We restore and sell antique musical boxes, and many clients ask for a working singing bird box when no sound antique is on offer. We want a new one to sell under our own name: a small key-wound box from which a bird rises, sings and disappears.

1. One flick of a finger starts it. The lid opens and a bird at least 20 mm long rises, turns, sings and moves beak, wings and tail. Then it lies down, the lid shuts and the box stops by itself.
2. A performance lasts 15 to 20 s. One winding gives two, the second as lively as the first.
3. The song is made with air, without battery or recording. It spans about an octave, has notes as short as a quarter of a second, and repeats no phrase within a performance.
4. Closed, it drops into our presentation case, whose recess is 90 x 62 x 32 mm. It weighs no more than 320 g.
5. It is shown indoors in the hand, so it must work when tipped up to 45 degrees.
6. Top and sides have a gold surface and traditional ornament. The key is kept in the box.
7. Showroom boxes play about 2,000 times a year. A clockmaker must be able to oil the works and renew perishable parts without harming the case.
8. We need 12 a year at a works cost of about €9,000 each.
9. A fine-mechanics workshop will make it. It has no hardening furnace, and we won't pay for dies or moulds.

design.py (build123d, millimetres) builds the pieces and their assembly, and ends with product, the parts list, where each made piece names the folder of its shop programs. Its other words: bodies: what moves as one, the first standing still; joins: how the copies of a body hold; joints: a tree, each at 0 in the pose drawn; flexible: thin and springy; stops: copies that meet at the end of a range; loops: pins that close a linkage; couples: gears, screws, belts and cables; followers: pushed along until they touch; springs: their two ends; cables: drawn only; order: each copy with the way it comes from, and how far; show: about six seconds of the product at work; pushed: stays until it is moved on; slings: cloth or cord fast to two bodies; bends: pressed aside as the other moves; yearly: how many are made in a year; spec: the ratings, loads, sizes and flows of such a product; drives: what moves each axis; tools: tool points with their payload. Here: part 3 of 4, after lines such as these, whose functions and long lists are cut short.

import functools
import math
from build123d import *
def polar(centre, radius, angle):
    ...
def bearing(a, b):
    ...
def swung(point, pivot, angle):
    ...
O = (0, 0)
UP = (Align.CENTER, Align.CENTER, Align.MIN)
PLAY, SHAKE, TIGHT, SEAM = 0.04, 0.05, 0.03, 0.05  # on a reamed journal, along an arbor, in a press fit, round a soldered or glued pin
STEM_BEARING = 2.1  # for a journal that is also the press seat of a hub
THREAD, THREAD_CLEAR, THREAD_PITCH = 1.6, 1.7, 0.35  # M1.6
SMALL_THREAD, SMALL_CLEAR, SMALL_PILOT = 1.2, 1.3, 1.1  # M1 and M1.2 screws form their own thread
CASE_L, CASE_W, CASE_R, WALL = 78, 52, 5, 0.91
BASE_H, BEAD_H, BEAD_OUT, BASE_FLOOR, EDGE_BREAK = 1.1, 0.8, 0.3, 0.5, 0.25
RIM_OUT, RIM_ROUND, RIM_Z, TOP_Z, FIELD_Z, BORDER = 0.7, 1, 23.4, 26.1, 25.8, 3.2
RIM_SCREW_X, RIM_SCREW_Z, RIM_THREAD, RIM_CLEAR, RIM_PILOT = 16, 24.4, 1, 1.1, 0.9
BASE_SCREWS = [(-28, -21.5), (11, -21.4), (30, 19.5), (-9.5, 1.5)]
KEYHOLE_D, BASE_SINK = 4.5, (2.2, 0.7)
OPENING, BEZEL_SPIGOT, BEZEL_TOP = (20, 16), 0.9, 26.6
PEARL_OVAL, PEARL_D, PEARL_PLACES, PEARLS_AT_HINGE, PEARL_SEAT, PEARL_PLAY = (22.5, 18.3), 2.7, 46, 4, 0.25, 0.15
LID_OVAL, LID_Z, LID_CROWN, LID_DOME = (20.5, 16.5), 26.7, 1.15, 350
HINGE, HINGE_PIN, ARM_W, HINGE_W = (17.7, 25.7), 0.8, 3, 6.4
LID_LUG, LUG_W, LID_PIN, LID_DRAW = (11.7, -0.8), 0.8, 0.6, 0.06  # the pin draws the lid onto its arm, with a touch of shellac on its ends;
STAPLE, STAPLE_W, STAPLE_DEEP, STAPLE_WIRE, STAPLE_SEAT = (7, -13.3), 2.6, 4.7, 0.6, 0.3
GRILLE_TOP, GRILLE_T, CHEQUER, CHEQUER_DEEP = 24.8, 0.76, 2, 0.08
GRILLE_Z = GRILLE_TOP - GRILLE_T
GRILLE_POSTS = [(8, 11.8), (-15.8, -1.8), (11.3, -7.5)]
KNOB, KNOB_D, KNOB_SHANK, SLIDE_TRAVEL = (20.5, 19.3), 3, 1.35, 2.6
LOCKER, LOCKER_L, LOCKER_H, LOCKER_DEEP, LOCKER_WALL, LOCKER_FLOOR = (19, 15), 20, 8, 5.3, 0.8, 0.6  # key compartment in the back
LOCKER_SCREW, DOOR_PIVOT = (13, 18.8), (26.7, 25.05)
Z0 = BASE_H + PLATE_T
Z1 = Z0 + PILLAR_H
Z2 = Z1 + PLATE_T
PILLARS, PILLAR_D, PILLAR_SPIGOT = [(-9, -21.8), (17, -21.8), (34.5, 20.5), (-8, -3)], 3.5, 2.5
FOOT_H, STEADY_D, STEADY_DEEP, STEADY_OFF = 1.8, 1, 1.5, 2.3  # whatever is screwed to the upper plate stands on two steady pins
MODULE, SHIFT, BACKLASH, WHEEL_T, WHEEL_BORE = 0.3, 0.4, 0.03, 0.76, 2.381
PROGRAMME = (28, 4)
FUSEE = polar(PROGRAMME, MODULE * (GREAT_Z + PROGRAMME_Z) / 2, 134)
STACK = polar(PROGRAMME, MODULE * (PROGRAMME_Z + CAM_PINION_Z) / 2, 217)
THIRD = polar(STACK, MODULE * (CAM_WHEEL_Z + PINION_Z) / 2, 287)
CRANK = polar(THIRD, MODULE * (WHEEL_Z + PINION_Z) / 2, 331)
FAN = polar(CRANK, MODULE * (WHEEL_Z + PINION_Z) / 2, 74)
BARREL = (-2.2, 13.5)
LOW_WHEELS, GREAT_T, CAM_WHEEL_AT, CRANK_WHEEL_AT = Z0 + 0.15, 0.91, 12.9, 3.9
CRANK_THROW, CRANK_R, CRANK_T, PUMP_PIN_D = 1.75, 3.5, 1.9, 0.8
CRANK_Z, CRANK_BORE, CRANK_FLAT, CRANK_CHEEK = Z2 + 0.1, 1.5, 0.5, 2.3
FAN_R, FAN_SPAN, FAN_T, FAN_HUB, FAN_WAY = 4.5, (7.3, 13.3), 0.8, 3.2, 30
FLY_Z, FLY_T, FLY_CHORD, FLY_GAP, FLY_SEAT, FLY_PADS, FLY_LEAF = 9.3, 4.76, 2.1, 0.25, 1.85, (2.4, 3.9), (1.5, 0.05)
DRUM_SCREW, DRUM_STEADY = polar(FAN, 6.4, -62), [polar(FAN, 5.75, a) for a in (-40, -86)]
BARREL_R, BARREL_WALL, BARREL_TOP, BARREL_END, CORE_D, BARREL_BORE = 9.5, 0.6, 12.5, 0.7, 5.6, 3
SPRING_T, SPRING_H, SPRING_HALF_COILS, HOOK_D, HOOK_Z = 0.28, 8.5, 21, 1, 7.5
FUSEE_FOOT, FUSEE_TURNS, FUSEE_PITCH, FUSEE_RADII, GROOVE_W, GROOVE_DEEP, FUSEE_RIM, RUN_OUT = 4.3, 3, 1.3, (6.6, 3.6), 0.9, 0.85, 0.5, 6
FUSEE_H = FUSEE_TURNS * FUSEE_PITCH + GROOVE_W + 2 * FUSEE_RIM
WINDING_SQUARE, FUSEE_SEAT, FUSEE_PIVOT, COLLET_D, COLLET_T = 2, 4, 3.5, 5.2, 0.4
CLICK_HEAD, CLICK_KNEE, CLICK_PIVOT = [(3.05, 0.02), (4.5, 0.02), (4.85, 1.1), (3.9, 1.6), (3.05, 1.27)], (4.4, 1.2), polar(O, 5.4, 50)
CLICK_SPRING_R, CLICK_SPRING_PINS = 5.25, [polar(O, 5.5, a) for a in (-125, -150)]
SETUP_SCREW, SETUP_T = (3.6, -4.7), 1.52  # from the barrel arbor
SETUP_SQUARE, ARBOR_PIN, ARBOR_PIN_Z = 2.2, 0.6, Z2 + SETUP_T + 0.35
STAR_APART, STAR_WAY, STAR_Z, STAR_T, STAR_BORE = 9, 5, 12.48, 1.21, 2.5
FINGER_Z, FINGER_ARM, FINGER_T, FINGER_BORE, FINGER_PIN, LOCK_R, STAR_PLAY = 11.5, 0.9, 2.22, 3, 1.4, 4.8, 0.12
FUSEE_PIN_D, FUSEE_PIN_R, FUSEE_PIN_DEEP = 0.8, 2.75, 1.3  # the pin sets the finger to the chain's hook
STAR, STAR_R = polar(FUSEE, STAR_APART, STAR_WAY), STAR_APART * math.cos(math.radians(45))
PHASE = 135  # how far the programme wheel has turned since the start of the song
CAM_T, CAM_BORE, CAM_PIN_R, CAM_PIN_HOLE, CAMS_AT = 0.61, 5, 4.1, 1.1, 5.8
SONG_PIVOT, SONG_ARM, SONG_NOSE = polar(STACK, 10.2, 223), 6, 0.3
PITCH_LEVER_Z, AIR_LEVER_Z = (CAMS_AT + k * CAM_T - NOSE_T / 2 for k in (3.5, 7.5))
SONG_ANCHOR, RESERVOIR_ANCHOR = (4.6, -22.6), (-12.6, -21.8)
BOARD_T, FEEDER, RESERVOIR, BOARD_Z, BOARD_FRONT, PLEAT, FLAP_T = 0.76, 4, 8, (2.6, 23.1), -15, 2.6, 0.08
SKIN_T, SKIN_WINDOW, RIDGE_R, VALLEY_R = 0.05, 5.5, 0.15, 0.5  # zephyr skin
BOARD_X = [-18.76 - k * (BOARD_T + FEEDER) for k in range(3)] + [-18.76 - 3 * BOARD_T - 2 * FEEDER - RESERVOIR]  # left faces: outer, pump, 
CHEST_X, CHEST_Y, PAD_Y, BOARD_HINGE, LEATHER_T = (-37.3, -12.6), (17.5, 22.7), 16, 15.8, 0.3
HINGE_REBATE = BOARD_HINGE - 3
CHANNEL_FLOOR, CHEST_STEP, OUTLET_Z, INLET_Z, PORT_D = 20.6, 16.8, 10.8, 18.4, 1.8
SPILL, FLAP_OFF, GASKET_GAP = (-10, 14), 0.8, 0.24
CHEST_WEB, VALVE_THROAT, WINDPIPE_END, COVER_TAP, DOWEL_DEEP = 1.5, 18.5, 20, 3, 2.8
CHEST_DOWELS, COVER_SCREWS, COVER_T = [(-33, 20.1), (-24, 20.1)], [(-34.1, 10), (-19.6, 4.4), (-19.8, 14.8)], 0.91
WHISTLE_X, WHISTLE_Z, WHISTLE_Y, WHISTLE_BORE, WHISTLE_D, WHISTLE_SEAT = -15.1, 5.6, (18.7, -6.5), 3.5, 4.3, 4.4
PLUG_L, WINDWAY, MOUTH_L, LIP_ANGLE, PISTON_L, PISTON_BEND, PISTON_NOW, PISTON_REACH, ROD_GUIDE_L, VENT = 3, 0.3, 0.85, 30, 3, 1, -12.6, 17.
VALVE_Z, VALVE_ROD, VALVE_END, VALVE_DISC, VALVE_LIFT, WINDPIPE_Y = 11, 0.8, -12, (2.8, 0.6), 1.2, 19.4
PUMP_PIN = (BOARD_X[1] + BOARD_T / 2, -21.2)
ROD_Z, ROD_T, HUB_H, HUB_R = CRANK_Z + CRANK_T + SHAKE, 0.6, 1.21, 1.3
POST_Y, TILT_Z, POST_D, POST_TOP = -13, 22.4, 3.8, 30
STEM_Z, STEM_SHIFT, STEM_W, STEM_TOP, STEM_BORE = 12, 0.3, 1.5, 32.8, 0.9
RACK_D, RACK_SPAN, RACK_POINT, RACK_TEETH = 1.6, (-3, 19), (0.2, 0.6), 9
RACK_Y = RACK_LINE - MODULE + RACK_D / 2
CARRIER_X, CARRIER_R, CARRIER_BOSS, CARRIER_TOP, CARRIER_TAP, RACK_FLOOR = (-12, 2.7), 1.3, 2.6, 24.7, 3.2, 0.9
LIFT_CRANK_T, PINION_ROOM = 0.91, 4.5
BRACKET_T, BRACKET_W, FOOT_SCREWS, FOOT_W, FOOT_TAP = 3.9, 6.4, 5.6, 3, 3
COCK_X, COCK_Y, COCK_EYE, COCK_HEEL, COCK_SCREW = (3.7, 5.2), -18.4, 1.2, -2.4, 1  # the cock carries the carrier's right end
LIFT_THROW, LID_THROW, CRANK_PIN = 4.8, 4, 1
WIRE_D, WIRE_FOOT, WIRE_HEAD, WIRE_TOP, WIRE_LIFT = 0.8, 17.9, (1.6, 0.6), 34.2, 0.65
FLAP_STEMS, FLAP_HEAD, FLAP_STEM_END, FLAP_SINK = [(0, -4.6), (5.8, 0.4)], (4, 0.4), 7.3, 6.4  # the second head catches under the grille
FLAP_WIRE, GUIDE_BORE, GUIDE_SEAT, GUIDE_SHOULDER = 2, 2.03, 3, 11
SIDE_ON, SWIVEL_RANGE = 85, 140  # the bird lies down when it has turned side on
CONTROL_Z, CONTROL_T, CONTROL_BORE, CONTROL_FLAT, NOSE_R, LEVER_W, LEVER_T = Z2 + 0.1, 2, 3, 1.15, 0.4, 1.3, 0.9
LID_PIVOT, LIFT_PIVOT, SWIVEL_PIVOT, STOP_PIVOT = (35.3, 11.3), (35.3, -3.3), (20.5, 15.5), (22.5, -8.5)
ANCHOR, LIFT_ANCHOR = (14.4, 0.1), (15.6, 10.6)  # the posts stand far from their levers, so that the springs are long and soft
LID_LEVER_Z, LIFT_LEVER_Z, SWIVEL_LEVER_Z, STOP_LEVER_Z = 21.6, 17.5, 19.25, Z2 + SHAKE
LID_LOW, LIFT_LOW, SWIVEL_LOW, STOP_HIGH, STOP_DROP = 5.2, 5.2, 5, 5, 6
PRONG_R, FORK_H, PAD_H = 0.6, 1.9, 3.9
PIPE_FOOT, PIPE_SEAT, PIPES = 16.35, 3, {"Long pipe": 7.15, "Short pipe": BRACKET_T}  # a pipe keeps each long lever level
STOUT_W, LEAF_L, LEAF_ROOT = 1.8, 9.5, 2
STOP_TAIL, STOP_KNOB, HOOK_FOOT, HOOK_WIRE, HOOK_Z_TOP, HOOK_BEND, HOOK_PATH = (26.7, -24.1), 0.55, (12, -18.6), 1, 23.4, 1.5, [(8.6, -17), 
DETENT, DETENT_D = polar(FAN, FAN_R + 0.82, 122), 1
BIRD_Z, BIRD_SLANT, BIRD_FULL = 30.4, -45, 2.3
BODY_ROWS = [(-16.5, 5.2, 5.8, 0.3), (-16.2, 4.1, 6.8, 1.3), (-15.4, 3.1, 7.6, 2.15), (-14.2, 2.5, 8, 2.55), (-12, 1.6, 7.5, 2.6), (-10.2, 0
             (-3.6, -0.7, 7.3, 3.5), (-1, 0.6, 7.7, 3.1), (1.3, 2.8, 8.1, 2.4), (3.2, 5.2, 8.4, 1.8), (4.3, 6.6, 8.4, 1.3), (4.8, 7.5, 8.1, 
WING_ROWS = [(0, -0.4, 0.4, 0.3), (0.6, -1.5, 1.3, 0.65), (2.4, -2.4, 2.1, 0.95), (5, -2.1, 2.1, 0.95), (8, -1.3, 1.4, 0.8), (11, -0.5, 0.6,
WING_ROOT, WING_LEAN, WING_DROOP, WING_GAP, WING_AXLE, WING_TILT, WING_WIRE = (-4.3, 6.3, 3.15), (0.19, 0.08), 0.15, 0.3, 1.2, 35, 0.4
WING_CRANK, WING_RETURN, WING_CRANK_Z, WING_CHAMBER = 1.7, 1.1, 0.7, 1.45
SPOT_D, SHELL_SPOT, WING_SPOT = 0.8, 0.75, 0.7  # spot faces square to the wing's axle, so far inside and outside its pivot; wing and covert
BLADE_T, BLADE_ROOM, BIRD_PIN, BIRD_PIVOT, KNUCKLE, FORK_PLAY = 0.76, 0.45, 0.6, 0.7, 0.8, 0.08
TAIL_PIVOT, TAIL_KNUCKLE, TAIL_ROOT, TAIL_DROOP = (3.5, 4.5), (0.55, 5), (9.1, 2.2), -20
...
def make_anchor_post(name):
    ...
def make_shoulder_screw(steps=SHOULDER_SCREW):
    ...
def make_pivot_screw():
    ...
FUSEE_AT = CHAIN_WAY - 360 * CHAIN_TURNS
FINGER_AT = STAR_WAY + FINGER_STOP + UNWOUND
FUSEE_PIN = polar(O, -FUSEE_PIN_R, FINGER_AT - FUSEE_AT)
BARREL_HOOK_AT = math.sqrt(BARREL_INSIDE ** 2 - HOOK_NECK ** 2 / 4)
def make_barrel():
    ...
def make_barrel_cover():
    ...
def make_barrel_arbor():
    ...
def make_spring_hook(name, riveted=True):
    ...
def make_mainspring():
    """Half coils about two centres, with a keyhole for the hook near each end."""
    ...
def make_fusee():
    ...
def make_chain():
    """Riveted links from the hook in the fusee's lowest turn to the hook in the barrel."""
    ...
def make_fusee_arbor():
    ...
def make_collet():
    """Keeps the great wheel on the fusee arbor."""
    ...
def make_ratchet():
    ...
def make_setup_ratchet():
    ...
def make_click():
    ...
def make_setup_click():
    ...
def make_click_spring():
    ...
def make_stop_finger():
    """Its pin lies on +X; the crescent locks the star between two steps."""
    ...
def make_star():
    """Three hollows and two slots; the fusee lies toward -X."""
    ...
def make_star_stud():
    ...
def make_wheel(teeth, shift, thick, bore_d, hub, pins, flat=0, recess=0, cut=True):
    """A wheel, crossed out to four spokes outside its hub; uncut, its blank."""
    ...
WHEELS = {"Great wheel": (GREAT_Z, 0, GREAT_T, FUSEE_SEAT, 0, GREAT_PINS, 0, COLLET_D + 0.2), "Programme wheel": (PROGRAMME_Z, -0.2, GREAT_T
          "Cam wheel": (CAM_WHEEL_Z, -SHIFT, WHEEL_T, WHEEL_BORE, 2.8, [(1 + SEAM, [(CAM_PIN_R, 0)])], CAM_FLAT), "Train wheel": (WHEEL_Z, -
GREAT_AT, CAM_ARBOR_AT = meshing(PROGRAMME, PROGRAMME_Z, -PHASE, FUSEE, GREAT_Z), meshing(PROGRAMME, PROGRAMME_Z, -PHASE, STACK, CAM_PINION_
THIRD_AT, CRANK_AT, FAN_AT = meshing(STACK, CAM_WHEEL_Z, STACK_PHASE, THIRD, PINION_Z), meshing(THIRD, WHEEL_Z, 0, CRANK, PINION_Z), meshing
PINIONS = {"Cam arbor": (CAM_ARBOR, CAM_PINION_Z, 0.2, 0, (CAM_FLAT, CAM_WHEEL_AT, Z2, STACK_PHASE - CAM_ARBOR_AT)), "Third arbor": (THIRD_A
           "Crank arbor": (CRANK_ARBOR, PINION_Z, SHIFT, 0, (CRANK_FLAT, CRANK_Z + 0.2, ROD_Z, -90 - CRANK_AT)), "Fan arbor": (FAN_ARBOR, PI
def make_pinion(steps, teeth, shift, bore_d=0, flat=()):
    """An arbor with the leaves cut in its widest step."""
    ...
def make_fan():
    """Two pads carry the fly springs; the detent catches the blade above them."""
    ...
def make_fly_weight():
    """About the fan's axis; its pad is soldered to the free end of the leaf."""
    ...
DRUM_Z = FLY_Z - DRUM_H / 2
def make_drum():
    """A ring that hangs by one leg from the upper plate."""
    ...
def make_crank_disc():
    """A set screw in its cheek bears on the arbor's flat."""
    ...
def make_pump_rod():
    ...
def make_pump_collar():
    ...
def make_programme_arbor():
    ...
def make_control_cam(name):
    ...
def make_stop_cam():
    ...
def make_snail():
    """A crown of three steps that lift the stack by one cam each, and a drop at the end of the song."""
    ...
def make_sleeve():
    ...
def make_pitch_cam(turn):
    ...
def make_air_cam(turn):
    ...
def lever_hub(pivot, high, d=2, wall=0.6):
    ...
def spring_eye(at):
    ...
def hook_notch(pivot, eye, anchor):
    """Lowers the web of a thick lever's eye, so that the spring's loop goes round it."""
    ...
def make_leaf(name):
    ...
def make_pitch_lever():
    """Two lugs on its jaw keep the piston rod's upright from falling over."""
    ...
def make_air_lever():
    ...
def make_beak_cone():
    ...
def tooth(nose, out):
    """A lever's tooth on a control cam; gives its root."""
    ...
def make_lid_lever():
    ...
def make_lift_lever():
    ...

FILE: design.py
def make_swivel_lever():
    x = rack_end(SIDE_ON)[0]
    pad = [swung(p, SWIVEL_PIVOT, pad_angle(0)) for p in ((x, POST_Y - 0.9), (x + 1, POST_Y - 0.9), (x + 1, POST_Y + 3.6), (x, POST_Y + 3.6), (x + 0.7, POST_Y + 3.6))]
    with BuildPart() as lever:
        with BuildSketch(plan(SWIVEL_PIVOT)):
            limb([SWIVEL_PIVOT, tooth(SWIVEL_NOSE, 2.6), pad[4]], LEVER_W)
        extrude(amount=LEVER_T)
        with BuildSketch(plan(SWIVEL_PIVOT)):
            Polygon(*pad[:4], align=None)
        extrude(amount=PAD_H)
        lever_hub(SWIVEL_PIVOT, LEVER_T, PIPE_SEAT)
    return lever.part


def make_stop_lever():
    root = polar(STOP_NOSE, 1.8, bearing(STOP_PIVOT, STOP_NOSE) + 90 + STOP_DROP / 2)
    with BuildPart() as lever:
        with BuildSketch(plan(STOP_PIVOT)):
            limb([root, STOP_NOSE], 2 * NOSE_R)
            limb([STOP_PIVOT, (20.7, -1.5), root], 1.1)
            limb([STOP_PIVOT, (23.3, -20), STOP_TAIL], 2 * STOP_KNOB)
            limb([DETENT, STOP_PIVOT], LEVER_W)
            limb([STOP_PIVOT, HOOK_FOOT], STOUT_W)
            discs(2 * EYE_R, [DETENT, HOOK_FOOT])
            holes(DETENT_D + SEAM, [DETENT])
            holes(HOOK_WIRE + SEAM, [HOOK_FOOT])
            spring_eye(STOP_EYE)
        extrude(amount=STOP_HUB)
        lever_hub(STOP_PIVOT, STOP_HUB, STOP_BORE)
        hook_notch(STOP_PIVOT, STOP_EYE, ANCHOR)
    return lever.part


HOOK_POINTS = [(*HOOK_FOOT, STOP_LEVER_Z), (*HOOK_FOOT, HOOK_Z_TOP), *((*p, HOOK_Z_TOP) for p in HOOK_PATH)]


def make_lid_hook():
    with BuildPart() as hook:
        add(wire_through(HOOK_POINTS, HOOK_WIRE, HOOK_BEND))
    return hook.part


def make_coil(name):
    wire, outer = COILS[name][:2]
    with BuildPart() as coil:
        with BuildSketch():
            Circle(outer / 2)
            Circle(outer / 2 - wire, mode=Mode.SUBTRACT)
        extrude(amount=math.dist(*SPRING_ENDS[name]))
    return coil.part


# ---------------------------------------------------------------- bellows and whistle

CHEST_PORTS, INTAKES = [(x, OUTLET_Z) for x in PORTS_X] + [(-31.5, 9.8)], [(x, INLET_Z) for x in PORTS_X]
CHAMBERS = [(x + BOARD_T, width) for x, width in zip(BOARD_X[1:], (FEEDER, FEEDER, RESERVOIR))]
CHEST_SHOULDER = BOARD_X[0] + BOARD_T


def channel(mode):
    panel(-32.6, -18, 7.2, 12.4, r=1, mode=mode)
    panel(-20, WHISTLE_X + 1.8, VALVE_Z - 1.8, VALVE_Z + 1.8, r=1, mode=mode)


def pleated(width, inset):
    """The section of a chamber, with a pleat above and below."""
    low, high = SKIN_Z
    with BuildSketch(mode=Mode.PRIVATE) as section:
        Polygon((0, low), (width / 2, low + PLEAT), (width, low), (width, high), (width / 2, high - PLEAT), (0, high), align=None)
        left, _, right = section.vertices().group_by(Axis.X)
        fillet(left + right, RIDGE_R)
        fillet(section.vertices().filter_by_position(Axis.X, width / 3, 2 * width / 3), VALLEY_R)
        if inset:
            offset(amount=-inset)
    return section.sketch


def make_chest():
    """Built at its place in the box: a pad for each chamber in front, the wind channel behind."""
    with BuildPart() as chest:
        block(CHEST_X[0], CHEST_SHOULDER, *CHEST_Y, Z0, CHEST_STEP)
        block(CHEST_X[0], CHEST_SHOULDER, CHEST_Y[0], CHEST_Y[0] + CHEST_WEB, Z0, BOARD_Z[1])
        block(CHEST_SHOULDER, CHEST_X[1], *CHEST_Y, Z0, Z1)
        for x, width in CHAMBERS:
            extrude(Pos(x, CHEST_Y[0], 0) * (Plane.XZ * pleated(width, SKIN_T)), amount=CHEST_Y[0] - PAD_Y, dir=(0, -1, 0))
        with BuildSketch(Plane.XZ.offset(-CHEST_Y[1])):
            channel(Mode.ADD)
        extrude(amount=CHEST_Y[1] - CHANNEL_FLOOR, mode=Mode.SUBTRACT)
        for x, z in CHEST_PORTS + INTAKES:
            rod((x, PAD_Y, z), (0, 1, 0), PORT_D, 6)
        for d, y0, y1, z in ((WHISTLE_SEAT, PAD_Y, WHISTLE_Y[0], WHISTLE_Z), (WHISTLE_BORE, PAD_Y, WINDPIPE_END, WHISTLE_Z), (VALVE_ROD + 0.1, PAD_Y, 21, VALVE_Z), (PORT_D, VALVE_THROAT, 21, VALVE_Z)):
            rod((WHISTLE_X, y0, z), (0, 1, 0), d, y1 - y0)
        rod((*CHEST_SCREW, Z1), (0, 0, -1), THREAD - THREAD_PITCH, Z1 - WHISTLE_Z)  # windpipe from the valve down to the whistle
        rod((*CHEST_SCREW, Z1), (0, 0, -1), THREAD, Z1 - VALVE_Z)
        for at in CHEST_DOWELS:
            rod((*at, Z0), (0, 0, 1), 2 + SEAM, DOWEL_DEEP)
        for x, z in COVER_SCREWS:
            rod((x, CHEST_Y[1], z), (0, -1, 0), THREAD, COVER_TAP)
    return chest.part


def cover_outline():
    panel(CHEST_X[0] + 0.6, CHEST_SHOULDER, Z0 + 0.1, CHEST_STEP - 0.1, r=0.8)
    panel(-25, CHEST_X[1], Z0 + 0.1, Z1 - 0.1, r=0.8)
    holes(THREAD_CLEAR, COVER_SCREWS)


def make_chest_cover():
    with BuildPart() as cover:
        with BuildSketch():
            cover_outline()
        extrude(amount=COVER_T)
    return cover.part


def make_gasket():
    with BuildPart() as gasket:
        with BuildSketch():
            cover_outline()
            channel(Mode.SUBTRACT)
        extrude(amount=LEATHER_T)
    return gasket.part


def make_board(back, tongue=None, spill=False):
    """A bellows board seen from the right: X to the back, Y up."""
    with BuildPart() as board:
        with BuildSketch():
            panel(BOARD_FRONT, back, *BOARD_Z)
            if tongue:
                panel(tongue[0], BOARD_FRONT + 1, *tongue[1:], r=0.4)
            if spill:
                holes(PORT_D, [SPILL])
                holes(0.8, [RESERVOIR_EYE[1:]])
        extrude(amount=BOARD_T)
        if tongue:
            block(HINGE_REBATE, back, *BOARD_Z, BOARD_T - LEATHER_T, BOARD_T, Mode.SUBTRACT)  # the hinge leather lies flush
    return board.part


LUG_H, LUG_SLIT = 3.6, (0.8, 1.6)
PUMP_LUG = [(3.2, -LUG_H, 0)]
BOARDS = {"Fixed board": (CHEST_Y[0],), "Pump board": (BOARD_HINGE - 0.1, (PUMP_PIN[1] - 1.4, ROD_Z - SHAKE - LUG_H, ROD_Z - SHAKE - LUG_H + LUG_SLIT[1])),
          "Reservoir board": (BOARD_HINGE - 0.1, (RESERVOIR_EYE[1] - 1.3, RESERVOIR_EYE[2] - 1.3, RESERVOIR_EYE[2] + 1.3), True)}


def make_pump_lug():
    with BuildPart() as lug:
        shaft(PUMP_LUG)
        block(-LUG_SLIT[0] / 2, LUG_SLIT[0] / 2, -2, 2, -LUG_H, LUG_SLIT[1] - LUG_H, Mode.SUBTRACT)
        bore(PUMP_PIN_D + SEAM, -LUG_H, 0)
    return lug.part


def make_skin(width, window=0):  # without the shellac that closes the two mitres
    """A folded bag: its cheeks are glued flat to the boards and bridge the hinge, and its mouth is glued all round a pad of the chest."""
    (low, high), section = SKIN_Z, pleated(width, 0) - pleated(width, SKIN_T)
    with BuildPart() as skin:
        with BuildSketch(Plane.XZ.offset(-CHEST_Y[0])):
            add(section)
            panel(-1, width + 1, 0, low + PLEAT, mode=Mode.INTERSECT)
        with BuildLine(Plane.YZ):
            Polyline((CHEST_Y[0], low), (SKIN_FRONT, low), (SKIN_FRONT, high), (CHEST_Y[0], high))
        sweep(transition=Transition.RIGHT)
        for x in (0, width - SKIN_T):
            block(x, x + SKIN_T, SKIN_FRONT + PLEAT, CHEST_Y[0], low + PLEAT, high - PLEAT)
        if window:
            rod((0, SPILL[0], SPILL[1] + FLAP_OFF), (1, 0, 0), window, 2 * SKIN_T)
    return skin.part


def make_leather(width, length, thick):
    with BuildPart() as leather:
        with BuildSketch():
            RectangleRounded(width, length, 0.3)
        extrude(amount=thick)
    return leather.part


LEATHERS = {"Hinge leather": (CHEST_Y[0] - HINGE_REBATE, SKIN_Z[1] - SKIN_Z[0], LEATHER_T), "Valve flap": (2.7, 4.4, FLAP_T)}


LEATHER_WASHERS = {"Valve facing": VALVE_DISC[0], "Door washer": 1.8}


def make_leather_washer(name):
    with BuildPart() as facing:
        with BuildSketch():
            Circle(LEATHER_WASHERS[name] / 2)
            holes(VALVE_ROD + SEAM, [O])
        extrude(amount=LEATHER_T)
    return facing.part


def make_whistle():
    """Along Z from its foot in the chest, with the mouth toward +Y."""
    lip = WHISTLE_BORE / 2 - WINDWAY
    with BuildPart() as whistle:
        shaft([(WHISTLE_D, 0, WHISTLE_L)], 0)
        bore(WHISTLE_BORE, 0, WHISTLE_L)
        with BuildSketch(Plane.ZY):  # the mouth, whose bevel makes the lip
            Polygon((PLUG_L, lip), (PLUG_L + MOUTH_L, lip), polar((PLUG_L + MOUTH_L, lip), 2.4, LIP_ANGLE), (PLUG_L, lip + 1.2), align=None)
        extrude(amount=3, both=True, mode=Mode.SUBTRACT)
    return whistle.part


def make_plug():
    with BuildPart() as plug:
        shaft(PLUG, 0)
        block(-2, 2, WHISTLE_BORE / 2 - WINDWAY, 2, 0, PLUG_L, Mode.SUBTRACT)
    return plug.part


def make_rod_guide():
    """Closes the whistle's far end round the piston rod; its flat vents the room behind the piston."""
    with BuildPart() as guide:
        shaft(ROD_GUIDE, 0)
        block(-2, 2, WHISTLE_BORE / 2 - VENT, 2, 0, ROD_GUIDE_L, Mode.SUBTRACT)
        bore(VALVE_ROD + 0.1, 0, ROD_GUIDE_L)
    return guide.part


PISTON = [(WHISTLE_BORE - 0.03, 0, PISTON_L)]
PISTON_ROD = [(0, PISTON_REACH, 0), (0, 0, 0), (0, 0, PITCH_LEVER_Z + LEVER_T + 0.6 - WHISTLE_Z)]


def make_piston():
    return make_turned(PISTON, VALVE_ROD + SEAM, PISTON_SOCKET)


def make_piston_rod():
    with BuildPart() as piston_rod:
        add(wire_through(PISTON_ROD, VALVE_ROD, PISTON_BEND))
    return piston_rod.part


SUPPORT_T, SUPPORT_R, SUPPORT_HOLES = 1.9, 2.75, [(WHISTLE_SEAT, [O]), (VALVE_ROD + 0.1, [(0, VALVE_Z - WHISTLE_Z)])]


def make_whistle_support():
    with BuildPart() as support:
        with BuildSketch():
            panel(-SUPPORT_R, SUPPORT_R, Z0 - WHISTLE_Z, 1.5)
            taper(O, SUPPORT_R, (0, VALVE_Z - WHISTLE_Z), 1.3)
            for d, points in SUPPORT_HOLES:
                holes(d, points)
        extrude(amount=SUPPORT_T)
    return support.part


VALVE_L = CHANNEL_FLOOR + LEATHER_T + VALVE_DISC[1] - VALVE_END
DISC = [(VALVE_DISC[0], 0, VALVE_DISC[1])]


def make_valve_disc():
    return make_turned(DISC, VALVE_ROD + SEAM)


def make_valve_rod():
    return make_turned([(VALVE_ROD, 0, VALVE_L)])


# ---------------------------------------------------------------- carrier

def carrier_section():
    with Locations((RACK_Y / 2, 0)):
        Rectangle(RACK_Y + 2 * CARRIER_R, 2 * CARRIER_R)
    fillet(vertices().group_by(Axis.Y)[-1], CARRIER_R - 0.1)


def make_carrier():
    """About the crossing of the tilt axis and the stem."""
    with BuildPart() as carrier:
        with BuildSketch(Plane.YZ.offset(CARRIER_X[0])):
            carrier_section()
        extrude(amount=CARRIER_X[1] - CARRIER_X[0])
        rod((0, 0, -CARRIER_R), (0, 0, 1), 2 * CARRIER_BOSS, CARRIER_TOP - TILT_Z + CARRIER_R, Mode.ADD)
        bore(PINION_ROOM, -3, STEM_W / 2 + SHAKE)
        bore(3, 0, 3)
        rod((CARRIER_X[0] + RACK_FLOOR, RACK_Y, 0), (1, 0, 0), RACK_D + 0.1, 20)
        rod((CARRIER_X[0], 0, 0), (1, 0, 0), THREAD, CARRIER_TAP)
    return carrier.part


LIFT_CRANK_HOLES = [(RACK_D + 0.1, [(RACK_Y, 0)]), (CRANK_PIN + SEAM, [LIFT_CRANK, O])]


def make_lift_crank():
    with BuildPart() as crank:
        with BuildSketch():
            carrier_section()
            taper((RACK_Y, -0.3), CARRIER_R - 0.1, LIFT_CRANK, 1)
            for d, points in LIFT_CRANK_HOLES:
                holes(d, points)
        extrude(amount=LIFT_CRANK_T)
    return crank.part


def make_bracket():
    sole = Z2 - TILT_Z
    with BuildPart() as bracket:
        with BuildSketch():
            panel(-FOOT_SCREWS - FOOT_W / 2, FOOT_SCREWS + FOOT_W / 2, sole, sole + FOOT_H)
            panel(-BRACKET_W / 2, BRACKET_W / 2, sole, -3.4)
            fillet([v for v in vertices().group_by(Axis.Y)[1] if abs(v.X) < FOOT_SCREWS], 0.8)
            Polygon((-BRACKET_W / 2, -3.4), (BRACKET_W / 2, -3.4), polar(O, 1.55, 25), polar(O, 1.55, 155), align=None)
            Circle(1.55)
            holes(2, [O])
        extrude(amount=BRACKET_T)
        for side in (-1, 1):
            rod((side * FOOT_SCREWS, sole, BRACKET_T / 2), (0, 1, 0), THREAD_CLEAR, FOOT_H)
            rod((side * STEADY_OFF, sole, BRACKET_T / 2), (0, 1, 0), STEADY_D + SEAM, STEADY_DEEP)
    return bracket.part


COCK_HOLES = [(COCK_SCREW, THREAD_CLEAR), *((COCK_SCREW + side * STEADY_OFF, STEADY_D + SEAM) for side in (-1, 1))]


def make_cock():
    """Its arm reaches over the path of the lift crank pin; about the crossing of the tilt axis and the stem."""
    sole, front, back = Z2 - TILT_Z, *(COCK_Y - POST_Y + side * FOOT_W / 2 for side in (-1, 1))
    with BuildPart() as cock:
        with BuildSketch(Plane.YZ.offset(COCK_X[0])):
            panel(front, front + 2 * COCK_EYE, sole, 0)
            limb([(front + COCK_EYE, 0), O], 2 * COCK_EYE)
            holes(CRANK_PIN + 0.1, [O])
        extrude(amount=COCK_X[1] - COCK_X[0])
        block(COCK_HEEL, COCK_X[1], front, back, sole, sole + FOOT_H)
        for x, d in COCK_HOLES:
            rod((x, COCK_Y - POST_Y, sole), (0, 0, 1), d, FOOT_H)
    return cock.part


RACK_PITCH = math.pi * MODULE
RACK_GAPS = [(k - 2) * RACK_PITCH for k in range(RACK_TEETH)]


def make_rack():
    """A round rod along Z with its teeth toward -X."""
    line, slope = MODULE - RACK_D / 2, math.tan(math.radians(20))
    with BuildPart() as rack:
        shaft([(RACK_D, RACK_SPAN[0], RACK_SPAN[1] - RACK_POINT[1])], 0)
        with Locations((0, 0, RACK_SPAN[1] - RACK_POINT[1])):
            Cone(RACK_D / 2, *RACK_POINT, align=UP)
        with BuildSketch(Plane.XZ):
            with Locations(*((line, z) for z in RACK_GAPS)):
                Polygon(*((x, side * (RACK_PITCH / 4 + BACKLASH / 2 - x * slope)) for x, side in ((-0.4, -1), (1.25 * MODULE, -1), (1.25 * MODULE, 1), (-0.4, 1))), align=None)
        extrude(amount=1, both=True, mode=Mode.SUBTRACT)
    return rack.part


def make_bird_post():
    return make_turned(BIRD_POST, STEM_BEARING)


def make_collar():
    return make_turned(COLLAR, 2)


def make_flap_guide():
    return make_turned(FLAP_GUIDE, GUIDE_BORE)


def make_flap_stem():
    return make_turned(FLAP_STEM)


def make_push_wire():
    with BuildPart() as wire:
        shaft(PUSH_WIRE, 0)
    return wire.part


# ---------------------------------------------------------------- bird

def even(rows, count=30):
    """Rows at even steps, on curves that pass through the given ones without overshoot."""
    steps = [math.hypot(b[0] - a[0], max(abs(v - u) for u, v in zip(a[1:], b[1:]))) for a, b in zip(rows, rows[1:])]
    rates = [[(v - u) / h for u, v in zip(a, b)] for a, b, h in zip(rows, rows[1:], steps)]
    slopes = [rates[0], *([2 * p * q / (p + q) if p * q > 0 else 0 for p, q in zip(a, b)] for a, b in zip(rates, rates[1:])), rates[-1]]
    out = []
    for i in range(count):
        s, k = i * sum(steps) / (count - 1), 0
        while k < len(steps) - 1 and s > steps[k]:
            s, k = s - steps[k], k + 1
        t, h = s / steps[k], steps[k]
        out.append([(1 + 2 * t) * (1 - t) ** 2 * a + t * (1 - t) ** 2 * h * p + t * t * (3 - 2 * t) * b + t * t * (t - 1) * h * q for a, b, p, q in zip(rows[k], rows[k + 1], slopes[k], slopes[k + 1])])
    return out


def skin_point(row, angle, lift=0.0):
    """A point round a row: angle 0 on the back, 90 on the flank, 180 under the belly."""
    x, low, high, wide = row
    c, s = polar(O, 1, angle)
    full = (abs(c) ** BIRD_FULL + abs(s) ** BIRD_FULL) ** (-1 / BIRD_FULL)
    return Vector(x, (low + high) / 2 + ((high - low) / 2 + lift) * full * c, (wide + lift) * full * s)


def half_loft(rows):
    """The half of a smooth body that lies above z = 0."""
    sections = [[skin_point(row, 15 * k) for k in range(13)] for row in even(rows)]
    return Solid.make_loft([Wire([Edge.make_spline(p, parameters=list(range(13))), Edge.make_line(p[-1], p[0])]) for p in sections])


def plumage(rows, span, middle, spreads, thick=0.22, barbs=7):
    """A patch of feathers that lies on a body: from and to along it, about the angle middle, spread to each side."""
    rows, sections = [row for row in even(rows, 60) if span[0] <= row[0] <= span[1]], []
    for k, row in enumerate(rows):
        t = k / (len(rows) - 1)
        spread, fullness = spreads[0] + (spreads[1] - spreads[0]) * t * t, 0.6 + 0.4 * math.sin(math.pi * t)
        angles = [middle + spread * (j / barbs - 1) for j in range(2 * barbs + 1)]
        under, over = [skin_point(row, a, 0.025) for a in angles], [skin_point(row, a, thick * fullness * (1 if j % 2 else 0.7)) for j, a in enumerate(angles)]
        steps = list(range(len(angles)))
        sections.append(Wire([Edge.make_spline(over, parameters=steps), Edge.make_line(over[-1], under[-1]), Edge.make_spline(under[::-1], parameters=steps), Edge.make_line(under[0], over[0])]))
    return Solid.make_loft(sections)


LIFTER_FOOT = STEM_TOP - BIRD_Z + 0.03
SOCKET_TOP, BIRD_PIN_DEEP = LIFTER_FOOT + 0.8, 1.05
LIFTER_SPINE = [(-0.75, 3.6), (-0.75, 6), CROSS_PIN, (-4.3, 10.2), (-4.2, 13.5)]
TAIL_LINE = [TAIL_PIVOT, (7, 3), polar(TAIL_ROOT, 1.4, TAIL_DROOP)]
UPPER_BEAK = [(-11, 12.85), (-9.6, 14), (-8.25, 14.5), (-7.9, 13.6), (-9.5, 13.35)]


def shell_room():
    """The room in the mid plane for lifter, tail lever and beak, with their travel."""
    with BuildSketch(mode=Mode.PRIVATE) as room:
        limb([(x, y + WIRE_LIFT / 2) for x, y in LIFTER_SPINE], 1.8)
        panel(-1.5, 1.5, LIFTER_FOOT - 0.3, 6.8, r=0.5)
        panel(-6, -3.5, 11.3, 14.6, r=0.5)
        discs(2.6, [(CROSS_PIN[0], CROSS_PIN[1] + WIRE_LIFT / 2)])
        discs(2.3, [(RETURN_PIN[0], RETURN_PIN[1] + WIRE_LIFT / 2)])
        taper((1, 5.3), 1.3, TAIL_PIVOT, 1)
        taper(TAIL_PIVOT, 1, (10, 1.4), 1.5)
        taper((-6.2, 12.95), 1, (-10, 12.3), 1.2)
        panel(-10, -7.85, 13, 14.55, r=0.4)
    return room.sketch


def wing_chamber():
    with BuildSketch(mode=Mode.PRIVATE) as chamber:
        panel(WING_ELBOW.X - 0.6, CROSS_PIN[0] + 0.9, CROSS_PIN[1] - 0.6, CROSS_PIN[1] + 1.55, r=0.5)
        limb([RETURN_PIN, (RETURN_PIN[0], RETURN_PIN[1] + WIRE_LIFT)], 0.9)
    return chamber.sketch


@functools.cache
def make_left_shell():
    with BuildPart() as shell:
        add(half_loft(BODY_ROWS).rotate(Axis.Z, BIRD_SLANT))
        split(bisect_by=WING_PLANE.offset(-WING_GAP), keep=Keep.BOTTOM)  # the flat on which the wing lies
        extrude(shell_room(), amount=BLADE_ROOM, both=True, mode=Mode.SUBTRACT)
        extrude(wing_chamber(), amount=WING_CHAMBER, mode=Mode.SUBTRACT)
        rod((0, 0, 0), (0, 1, 0), COLLAR_SOCKET, SOCKET_TOP)
        rod(WING_PIVOT - WING_AXIS * SHELL_SPOT, WING_AXIS, SPOT_D, 2)
        rod(WING_ELBOW, WING_AXIS, WING_WIRE + 0.1, 4)
        rod((*EYE, EYE_SEAT), (0, 0, 1), EYE_D + SEAM, 2)
        for pivot in (TAIL_PIVOT, BEAK_PIVOT):
            rod((*pivot, 0), (0, 0, 1), BIRD_PIN + SEAM, BIRD_PIN_DEEP)
    return shell.part


def other_side(shape):
    return mirror(shape, Plane.XY)


def make_right_shell():
    return other_side(make_left_shell())


WING_HOLE = WING_PLANE.to_local_coords(WING_PIVOT), WING_PLANE.to_local_coords(WING_PIVOT + WING_AXIS) - WING_PLANE.to_local_coords(WING_PIVOT)


@functools.cache
def make_left_wing():
    with BuildPart() as wing:
        add(half_loft(WING_ROWS))
        rod(WING_HOLE[0] + WING_HOLE[1] * WING_SPOT, WING_HOLE[1], SPOT_D, 2)
        rod(WING_HOLE[0] - WING_HOLE[1], WING_HOLE[1], WING_WIRE + SEAM, 4)
    return wing.part


def make_right_wing():
    return other_side(make_left_wing())


WING_WIRE_PATH = [(WING_CRANK + 0.55, 0, 0), (0, 0, 0), (0, 0, (WING_PIVOT - WING_ELBOW).length + 0.7)]


def make_wing_crank():
    with BuildPart() as crank:
        add(wire_through(WING_WIRE_PATH, WING_WIRE, WING_WIRE))
    return crank.part


def make_lifter():
    notch = (KNUCKLE + FORK_PLAY) / 2
    with BuildPart() as lifter:
        with BuildSketch(Plane.XY.offset(-BLADE_T / 2)):
            limb(LIFTER_SPINE, 0.9)
            panel(-1.1, 1.1, LIFTER_FOOT, TAIL_KNUCKLE[1] + notch + 0.5, r=0.2)
            panel(BEAK_KNUCKLE[0] - 0.45, -3.8, BEAK_KNUCKLE[1] - notch - WIRE_LIFT, BEAK_KNUCKLE[1] + notch + 0.45, r=0.2)
            discs(1.6, [CROSS_PIN])
            discs(1.4, [RETURN_PIN])
            for (x, y), side in ((TAIL_KNUCKLE, 1), (BEAK_KNUCKLE, -1)):  # these forks drive tail and beak both ways, as the two cross pins do the wings
                panel(x - side * (notch + 0.15), x + side * 3, y - notch, y + notch, r=0.4, mode=Mode.SUBTRACT)
            panel(-WIRE_D / 2 - 0.02, WIRE_D / 2 + 0.02, 0, WIRE_TOP - BIRD_Z, mode=Mode.SUBTRACT)
            holes(BIRD_PIN + SEAM, [CROSS_PIN, RETURN_PIN])
        extrude(amount=BLADE_T)
    return lifter.part


def make_tail_lever():
    with BuildPart() as tail:
        with BuildSketch(Plane.XY.offset(-BLADE_T / 2)):
            taper(TAIL_PIVOT, 0.5, TAIL_KNUCKLE, 0.2)
            discs(KNUCKLE, [TAIL_KNUCKLE])
            discs(1.5, [TAIL_PIVOT])
            limb(TAIL_LINE, 0.6)
            holes(BIRD_PIVOT, [TAIL_PIVOT])
        extrude(amount=BLADE_T)
    return tail.part


def make_upper_beak():
    with BuildPart() as beak:
        with BuildSketch(Plane.XY.offset(-BLADE_ROOM + 0.01)):
            with BuildLine():
                ThreePointArc(*UPPER_BEAK[:3])
                Polyline(UPPER_BEAK[2], (-7.9, 14.1), UPPER_BEAK[3])
                ThreePointArc(*UPPER_BEAK[3:], (-10.85, 12.7))
                Line((-10.85, 12.7), UPPER_BEAK[0])
            make_face()
        extrude(amount=2 * BLADE_ROOM - 0.02)
    return beak.part


def make_lower_beak():
    with BuildPart() as beak:
        with BuildSketch(Plane.XY.offset(-BLADE_T / 2)):
            taper(BEAK_PIVOT, 0.4, BEAK_KNUCKLE, 0.17)
            discs(KNUCKLE, [BEAK_KNUCKLE])
            discs(1.36, [BEAK_PIVOT])
            taper(BEAK_PIVOT, 0.4, (-9.2, 12.98), 0.36)
            taper((-9.2, 12.98), 0.36, (-10.5, 12.66), 0.12)
            holes(BIRD_PIVOT, [BEAK_PIVOT])
        extrude(amount=BLADE_T)
    return beak.part


def make_eye():
    with BuildPart() as eye:
        Cylinder(EYE_D / 2, 0.35, align=UP)
        with Locations((0, 0, 0.35)):
            Sphere(EYE_D / 2 - 0.25, arc_size1=0, align=UP)
    return eye.part


PLUMAGE = {"Nape feathers": ((-13.6, -11.9), 0, (80, 72), 0.2, 8), "Collar feathers": ((-10.7, -8.7), 0, (112, 104), 0.22, 11), "Back feathers": ((-7, 1.6), 0, (27, 9), 0.25, 3)}
TAIL_ROWS = {"Tail coverts": [(0, 0.85, 1.35), (1.2, 0.7, 1.45), (2.4, 0.55, 1.6)], "Tail feathers": [(2.4, 0.55, 1.6), (3.6, 0.4, 1.85), (4.7, 0.2, 1.9)]}  # along, half height, half width


def make_feathers(name):
    with BuildPart() as feathers:
        add(plumage(BODY_ROWS, *PLUMAGE[name]).rotate(Axis.Z, BIRD_SLANT))
    return feathers.part


@functools.cache
def make_left_coverts():
    with BuildPart() as coverts:
        add(plumage(WING_ROWS, (0.5, 6), 90, (86, 62), 0.22, 6))
    return coverts.part


def make_right_coverts():
    return other_side(make_left_coverts())


def make_tail_feathers(name):
    with BuildPart() as feathers:
        for along, high, wide in TAIL_ROWS[name]:
            with BuildSketch(Plane((*polar(TAIL_ROOT, along, TAIL_DROOP), 0), x_dir=(0, 0, 1), z_dir=(*polar(O, 1, TAIL_DROOP), 0))):
                Ellipse(wide, high)
        loft()
        with BuildSketch():
            limb(TAIL_LINE, 0.64)
        extrude(amount=BLADE_T / 2 + 0.02, both=True, mode=Mode.SUBTRACT)
    return feathers.part


# ---------------------------------------------------------------- screws and pins

SCREWS = {"Plate screw": ("slotted cheese head screw ISO 1207 M1.6 x 4", THREAD, 4, 3, 1.1), "Foot screw": ("slotted cheese head screw ISO 1207 M1.6 x 3", THREAD, 3, 3, 1.1),
          "Click screw": ("slotted cheese head screw ISO 1207 M1.6 x 2", THREAD, 2, 3, 1.1), "Cover screw": ("spectacle screw M1.6 x 3, head 2.5, slotted, stainless", THREAD, 3, 2.5, 0.9),
          "Case screw": ("thread-forming spectacle screw M1.2 x 2, head 1.8, slotted, blued", SMALL_THREAD, 2, 1.8, 0.7), "Grille screw": ("thread-forming spectacle screw M1.2 x 3, head 1.8, slotted, blued", SMALL_THREAD, 3, 1.8, 0.7),
          "Rim screw": ("thread-forming spectacle screw M1 x 1.6, head 1.6, slotted, blued", RIM_THREAD, 1.6, 1.6, 0.5)}
PINS = {"Hinge pin": (HINGE_PIN, 6), "Door pin": (HINGE_PIN, LOCKER_H), "Lid pin": (LID_PIN, 5), "Lid crank pin": (CRANK_PIN, 6), "Lift crank pin": (CRANK_PIN, 5), "Driving pin": (1, 6), "Detent pin": (DETENT_D, 4),
        "Pump pin": (PUMP_PIN_D, 4), "Fusee pin": (FUSEE_PIN_D, 4), "Arbor pin": (ARBOR_PIN, 4), "Bird pin": (BIRD_PIN, 2)}
CUT_PINS = {"Chest dowel": (2, 3), "Steady pin": (STEADY_D, STEADY_DEEP + 1.1), "Carrier pivot": (CRANK_PIN, 2.4), "Click pin": (1, 1.7), "Spring pin": (BIRD_PIN, 1.5), "Cross pin": (BIRD_PIN, 2.6)}  # cut from drawn wire


def make_screw(name):
    _, d, length, head, high = SCREWS[name]
    with BuildPart() as screw:
        Cylinder(head / 2, high, align=UP)
        fillet(screw.edges().group_by(Axis.Z)[-1], 0.2 * high if head == 3 else 0.35 * high)
        block(-head, head, -d / 8, d / 8, high / 2, high, Mode.SUBTRACT)
        rod((0, 0, 0), (0, 0, -1), d, length, Mode.ADD)
        chamfer(screw.edges().group_by(Axis.Z)[0], d / 8)
    return screw.part


def make_pin(name):
    d, length = (PINS | CUT_PINS)[name]
    with BuildPart() as pin:
        shaft([(d, 0, length)], d / 10)
    return pin.part


def make_washer():
    with BuildPart() as washer:
        shaft([(4, 0, 0.3)], 0)
        bore(THREAD_CLEAR, 0, 0.3)
    return washer.part


# ---------------------------------------------------------------- places

def at(point=O, z=0, angle=0):
    return Location((point[0], point[1], z), (0, 0, angle))


def facing(origin, way, across=None):
    """Stands a piece at origin with its Z along way."""
    return Plane(tuple(origin), x_dir=across, z_dir=tuple(way)).location


def coil_place(name):
    a, b = SPRING_ENDS[name]
    return facing(a, Vector(b) - Vector(a))


X, Y, Z, LEFT, FRONT, DOWN = (1, 0, 0), (0, 1, 0), (0, 0, 1), (-1, 0, 0), (0, -1, 0), (0, 0, -1)
INSIDE_X, INSIDE_Y = CASE_L / 2 - WALL, CASE_W / 2 - WALL
CORNERS = [((x * (CASE_L / 2 - CASE_R), y * (CASE_W / 2 - CASE_R)), 90 * k) for k, (x, y) in enumerate(((1, -1), (1, 1), (-1, 1), (-1, -1)))]

LID_OPEN = Pos(0, *HINGE) * Rot(-90, 0, 0) * Pos(0, -HINGE[0], LID_Z - HINGE[1])
BIRD = at((0, POST_Y), BIRD_Z, -SIDE_ON) * Rot(90, 0, 0)
RIGHT_WING_PLANE = Plane((WING_ROOT[0], WING_ROOT[1], -WING_ROOT[2]), x_dir=(WING_PLANE.x_dir.X, WING_PLANE.x_dir.Y, -WING_PLANE.x_dir.Z), z_dir=(-WING_LEAN[0], -WING_LEAN[1], 1))
WING_CRANKS = [((WING_ELBOW.X, WING_ELBOW.Y, side * WING_ELBOW.Z), (0, WING_AXIS.Y, side * WING_AXIS.Z)) for side in (1, -1)]
GREAT = at(FUSEE, LOW_WHEELS, GREAT_AT)
FLIES = {"first fly": at(FAN, FLY_Z, FAN_WAY), "second fly": at(FAN, FLY_Z, FAN_WAY + 180)}
CONTROLS_TOP = CONTROL_Z + 4 * CONTROL_T
COVER_Y = CHEST_Y[1] + GASKET_GAP + COVER_T


def leaf_place(name):
    tip, way, side, z = LEAVES[name]
    return facing((*tip, z), (*polar(O, side, way + 90), 0), (*polar(O, 1, way), 0))


def song_cam_place(k):
    return at(STACK, CAMS_AT + STACK_RISE + k * CAM_T, STACK_PHASE)


if __name__ == "__main__":
    corner, end_panel, pearl, pillar, grille_post = make_corner(), make_end_panel(), make_pearl(), make_pillar(), make_grille_post()
    train_wheel, fixed_board, feeder_skin, flap_stem, valve_disc = make_wheel(*WHEELS["Train wheel"]), make_board(*BOARDS["Fixed board"]), make_skin(FEEDER), make_flap_stem(), make_valve_disc()
    hinge_leather, valve_flap, shoulder_screw, pivot_screw, wing_crank, eye = make_leather(*LEATHERS["Hinge leather"]), make_leather(*LEATHERS["Valve flap"]), make_shoulder_screw(), make_pivot_screw(), make_wing_crank(), make_eye()
    fork_spring, screws, pins = make_leaf("Fork spring"), {name: make_screw(name) for name in SCREWS}, {name: make_pin(name) for name in PINS | CUT_PINS}
    lever_post, pivot_post, long_pipe, pump_collar = make_lever_post(), make_pivot_post(), make_pipe("Long pipe"), make_pump_collar()
    fly_spring, fly_weight = make_leaf("Fly spring"), make_fly_weight()
    assembly = Compound(children=[
        at() * make_base(),  # Base-1
        facing((0, -INSIDE_Y, 0), FRONT, X) * make_front_panel(),  # Front panel-1
        facing((0, INSIDE_Y, 0), Y, LEFT) * make_back_panel(),  # Back panel-1
        *[facing((side * INSIDE_X, 0, 0), (side, 0, 0), (0, side, 0)) * end_panel for side in (1, -1)],  # End panel
        *[at(point, 0, angle) * corner for point, angle in CORNERS],  # Corner
        at() * make_top_plate(),  # Top plate-1
        at() * make_bezel(),  # Bezel-1
        *[at(point, BEZEL_TOP - PEARL_SEAT) * pearl for point in pearl_places()],  # Pearl
        *[facing((x * RIM_SCREW_X, y * (CASE_W / 2 + RIM_OUT), RIM_SCREW_Z), (0, y, 0)) * screws["Rim screw"] for y in (-1, 1) for x in (-1, 1)],  # Rim screw
        *[facing((*point, BASE_SINK[1]), DOWN) * screws["Case screw"] for point in BASE_SCREWS],  # Case screw
        facing((KNOB[0], PLAY - INSIDE_Y, KNOB[1]), FRONT, X) * make_slide(),  # Slide-1
        facing((KNOB[0], WINDOW_DEEP - PLAY - CASE_W / 2, KNOB[1]), FRONT) * make_knob(),  # Knob-1
        facing((LOCKER[0], CASE_W / 2, LOCKER[1]), Y, LEFT) * make_locker(),  # Key locker-1
        at(DOOR_PIVOT, LOCKER[1] + LOCKER_WALL) * make_door(),  # Door-1
        at(DOOR_PIVOT, LOCKER[1] + LOCKER_H - LOCKER_WALL - LEATHER_T) * make_leather_washer("Door washer"),  # Door washer-1
        at(DOOR_PIVOT, LOCKER[1]) * pins["Door pin"],  # Door pin-1
        facing((LOCKER[0] - 5.1, CASE_W / 2 - LOCKER_DEEP + LOCKER_FLOOR + WINDING_SQUARE - 0.1, LOCKER[1] + LOCKER_WALL + 3.1), FRONT, X) * make_key(),  # Key-1
        LID_OPEN * make_lid(),  # Lid-1
        LID_OPEN * at(STAPLE) * make_staple(),  # Staple-1
        LID_OPEN * facing((-PINS["Lid pin"][1] / 2, *LID_LUG), X) * pins["Lid pin"],  # Lid pin-1
        facing((0, *HINGE), X, Y) * make_lid_arm(),  # Lid arm-1
        facing((-ARM_W / 2, HINGE[0] + LID_CRANK[0], HINGE[1] + LID_CRANK[1]), X) * pins["Lid crank pin"],  # Lid crank pin-1
        facing((0, *HINGE), X, Y) * make_hinge_post(),  # Hinge post-1
        facing((-PINS["Hinge pin"][1] / 2, *HINGE), X) * pins["Hinge pin"],  # Hinge pin-1
        at(O, GRILLE_Z) * make_grille(),  # Grille-1
        *[at(point) * grille_post for point in GRILLE_POSTS],  # Grille post
        *[at(point, GRILLE_TOP) * screws["Grille screw"] for point in GRILLE_POSTS],  # Grille screw
        at(LOCKER_SCREW, Z2 + 1.8) * screws["Grille screw"],  # Grille screw-4
        at(O, GRILLE_Z) * make_flap(),  # Flap-1
        *[at(point) * flap_stem for point in FLAP_STEMS],  # Flap stem
        at(FLAP_STEMS[0]) * make_flap_guide(),  # Flap guide-1
        at(O, BASE_H) * make_lower_plate(),  # Lower plate-1
        at(O, Z1) * make_upper_plate(),  # Upper plate-1
        *[at(point) * pillar for point in PILLARS],  # Pillar
        *[at(point, Z2) * screws["Plate screw"] for point in PILLARS],  # Plate screw
        at(PROGRAMME, CONTROLS_TOP + 0.3) * screws["Foot screw"],  # Foot screw-1
        *[at(point, Z2) * screws["Foot screw"] for point in (CHEST_SCREW, DRUM_SCREW)],  # Foot screw
        facing((*HINGE_SCREW, Z1), DOWN) * screws["Foot screw"],  # Foot screw-4
        *[at(point, Z2 + FOOT_H) * screws["Foot screw"] for point in CARRIER_SCREWS],  # Foot screw
        *[facing((*point, Z2 + STEADY_DEEP), DOWN) * pins["Steady pin"] for point in STEADY_PINS],  # Steady pin
        *[at(point, Z1 - STEADY_DEEP) * pins["Steady pin"] for point in DRUM_STEADY],  # Steady pin
        at(BARREL) * make_barrel(),  # Barrel-1
        at(BARREL) * make_barrel_cover(),  # Barrel cover-1
        at(BARREL) * make_barrel_arbor(),  # Barrel arbor-1
        at(BARREL, HOOK_Z) * make_mainspring(),  # Mainspring-1
        facing((BARREL[0], BARREL[1] + CORE_D / 2, HOOK_Z), Y) * make_spring_hook("Arbor hook"),  # Arbor hook-1
        facing((BARREL[0], BARREL[1] + BARREL_HOOK_AT, HOOK_Z), FRONT) * make_spring_hook("Barrel hook"),  # Barrel hook-1
        at(BARREL, Z2) * make_setup_ratchet(),  # Set-up ratchet-1
        facing((BARREL[0] - PINS["Arbor pin"][1] / 2, BARREL[1], ARBOR_PIN_Z), X) * pins["Arbor pin"],  # Arbor pin-1
        at(SETUP_PIVOT, Z2) * make_setup_click(),  # Set-up click-1
        at(SETUP_PIVOT, Z2 + SETUP_T) * screws["Click screw"],  # Click screw-1
        at(FUSEE, 0, FUSEE_AT) * make_fusee(),  # Fusee-1
        at(FUSEE, FINGER_Z, FINGER_AT) * make_stop_finger(),  # Stop finger-1
        at(FUSEE, FUSEE_FOOT + FUSEE_H - FUSEE_PIN_DEEP, FUSEE_AT) * at(FUSEE_PIN) * pins["Fusee pin"],  # Fusee pin-1
        at(STAR, STAR_Z, STAR_WAY) * make_star(),  # Star-1
        at(STAR) * make_star_stud(),  # Star stud-1
        at(FUSEE) * make_fusee_arbor(),  # Fusee arbor-1
        at(FUSEE) * make_collet(),  # Collet-1
        at() * make_chain(),  # Chain-1
        at(FUSEE, RATCHET_Z, GREAT_AT) * make_ratchet(),  # Ratchet-1
        GREAT * make_wheel(*WHEELS["Great wheel"]),  # Great wheel-1
        GREAT * at(CLICK_PIVOT, GREAT_T + SHAKE) * make_click(),  # Click-1
        GREAT * at(CLICK_PIVOT) * pins["Click pin"],  # Click pin-1
        GREAT * at(O, GREAT_T) * make_click_spring(),  # Click spring-1
        *[GREAT * at(point) * pins["Spring pin"] for point in CLICK_SPRING_PINS],  # Spring pin
        at(PROGRAMME, 0, -PHASE) * make_programme_arbor(),  # Programme arbor-1
        at(PROGRAMME, LOW_WHEELS, -PHASE) * make_wheel(*WHEELS["Programme wheel"]),  # Programme wheel-1
        at(PROGRAMME, LOW_WHEELS + GREAT_T, -PHASE) * make_snail(),  # Snail-1
        at(PROGRAMME, CONTROL_Z, -PHASE) * make_stop_cam(),  # Stop cam-1
        at(PROGRAMME, CONTROL_Z + CONTROL_T, -PHASE) * make_control_cam("Lift cam"),  # Lift cam-1
        at(PROGRAMME, CONTROL_Z + 2 * CONTROL_T, -PHASE) * make_control_cam("Swivel cam"),  # Swivel cam-1
        at(PROGRAMME, CONTROL_Z + 3 * CONTROL_T, -PHASE) * make_control_cam("Lid cam"),  # Lid cam-1
        at(PROGRAMME, CONTROLS_TOP) * make_washer(),  # Washer-1
        at(STACK, 0, CAM_ARBOR_AT) * make_pinion(*PINIONS["Cam arbor"]),  # Cam arbor-1
        at(STACK, CAM_WHEEL_AT, STACK_PHASE) * make_wheel(*WHEELS["Cam wheel"]),  # Cam wheel-1
        at(polar(STACK, CAM_PIN_R, STACK_PHASE), CAM_WHEEL_AT + WHEEL_T - PINS["Driving pin"][1]) * pins["Driving pin"],  # Driving pin-1
        at(STACK, STACK_RISE) * make_sleeve(),  # Sleeve-1
        song_cam_place(3) * make_pitch_cam(0),  # Pitch cam A-1
        song_cam_place(2) * make_pitch_cam(1),  # Pitch cam B-1
        song_cam_place(1) * make_pitch_cam(2),  # Pitch cam C-1
        song_cam_place(0) * make_pitch_cam(3),  # Pitch cam D-1
        song_cam_place(7) * make_air_cam(0),  # Air cam A-1
        song_cam_place(6) * make_air_cam(1),  # Air cam B-1
        song_cam_place(5) * make_air_cam(2),  # Air cam C-1
        song_cam_place(4) * make_air_cam(3),  # Air cam D-1
        at(THIRD, 0, THIRD_AT) * make_pinion(*PINIONS["Third arbor"]),  # Third arbor-1
        at(THIRD, LOW_WHEELS) * train_wheel,  # Train wheel-1
        at(CRANK, 0, CRANK_AT) * make_pinion(*PINIONS["Crank arbor"]),  # Crank arbor-1
        at(CRANK, CRANK_WHEEL_AT) * train_wheel,  # Train wheel-2
        at(CRANK, CRANK_Z, 90) * make_crank_disc(),  # Crank disc-1
        facing((CRANK[0], CRANK[1] - CRANK_FLAT - SCREWS["Case screw"][2], CRANK_Z + CRANK_T / 2), FRONT) * screws["Case screw"],  # Case screw-5
        at(FAN, 0, FAN_AT) * make_pinion(*PINIONS["Fan arbor"]),  # Fan arbor-1
        at(FAN, FAN_SPAN[0], FAN_WAY) * make_fan(),  # Fan-1
        *[place * facing((-FLY_PADS[1], FLY_SEAT, 0), Y, X) * fly_spring for place in FLIES.values()],  # Fly spring
        *[place * at(O, -FLY_T / 2) * fly_weight for place in FLIES.values()],  # Fly weight
        at(FAN, DRUM_Z) * make_drum(),  # Governor drum-1
        at(CRANK_PIN_AT, ROD_Z) * make_pump_rod(),  # Pump rod-1
        *[at(point, ROD_Z - SHAKE - CRANK_T) * pins["Pump pin"] for point in (CRANK_PIN_AT, PUMP_PIN)],  # Pump pin
        *[at(point, ROD_Z + HUB_H + SHAKE) * pump_collar for point in (CRANK_PIN_AT, PUMP_PIN)],  # Pump collar
        *[at(point) * lever_post for point in (LID_PIVOT, LIFT_PIVOT, SWIVEL_PIVOT)],  # Lever post
        *[at(point) * long_pipe for point in (LID_PIVOT, LIFT_PIVOT)],  # Long pipe
        at(SWIVEL_PIVOT) * make_pipe("Short pipe"),  # Short pipe-1
        *[at(point) * pivot_post for point in (STOP_PIVOT, SETUP_PIVOT)],  # Pivot post
        at(STOP_PIVOT, PIVOT_POST[-1][2]) * screws["Click screw"],  # Click screw-2
        at(SONG_PIVOT) * make_air_arbor(),  # Air arbor-1
        at(SONG_PIVOT) * make_pitch_pipe(),  # Pitch pipe-1
        *[at(point, PIPE_FOOT - SHAKE) * shoulder_screw for point in (LID_PIVOT, LIFT_PIVOT)],  # Shoulder screw
        at(SWIVEL_PIVOT, PIPE_FOOT - SHAKE) * pivot_screw,  # Pivot screw-1
        facing((CARRIER_X[0], POST_Y, TILT_Z), LEFT) * pivot_screw,  # Pivot screw-2
        at(ANCHOR) * make_anchor_post("Anchor post"),  # Anchor post-1
        at(LIFT_ANCHOR) * make_anchor_post("Lift anchor post"),  # Lift anchor post-1
        at(SONG_ANCHOR) * make_anchor_post("Song anchor post"),  # Song anchor post-1
        at(RESERVOIR_ANCHOR) * make_anchor_post("Reservoir post"),  # Reservoir post-1
        at(LID_PIVOT, LID_LEVER_Z) * make_lid_lever(),  # Lid lever-1
        at(LIFT_PIVOT, LIFT_LEVER_Z) * make_lift_lever(),  # Lift lever-1
        at(SWIVEL_PIVOT, SWIVEL_LEVER_Z) * make_swivel_lever(),  # Swivel lever-1
        at(STOP_PIVOT, STOP_LEVER_Z) * make_stop_lever(),  # Stop lever-1
        at() * make_lid_hook(),  # Lid hook-1
        facing((*DETENT, STOP_LEVER_Z + STOP_HUB), DOWN) * pins["Detent pin"],  # Detent pin-1
        at(SONG_PIVOT, PITCH_LEVER_Z) * make_pitch_lever(),  # Pitch lever-1
        at(SONG_PIVOT, AIR_LEVER_Z) * make_air_lever(),  # Air lever-1
        *[leaf_place(name) * fork_spring for name in ("lid", "carrier")],  # Fork spring
        leaf_place("piston") * make_leaf("Piston spring"),  # Piston spring-1
        at(CONE) * make_beak_cone(),  # Beak cone-1
        coil_place("Lid spring") * make_coil("Lid spring"),  # Lid spring-1
        coil_place("Lift spring") * make_coil("Lift spring"),  # Lift spring-1
        coil_place("Stop spring") * make_coil("Stop spring"),  # Stop spring-1
        coil_place("Pitch spring") * make_coil("Pitch spring"),  # Pitch spring-1
        coil_place("Air spring") * make_coil("Air spring"),  # Air spring-1
        coil_place("Reservoir spring") * make_coil("Reservoir spring"),  # Reservoir spring-1
        coil_place("Stack spring") * make_coil("Stack spring"),  # Stack spring-1
        coil_place("Flap spring") * make_coil("Flap spring"),  # Flap spring-1
        coil_place("Rack spring") * make_coil("Rack spring"),  # Rack spring-1
        coil_place("Valve spring") * make_coil("Valve spring"),  # Valve spring-1
        coil_place("Wire spring") * make_coil("Wire spring"),  # Wire spring-1
        at() * make_chest(),  # Wind chest-1
        *[at(point, BASE_H) * pins["Chest dowel"] for point in CHEST_DOWELS],  # Chest dowel
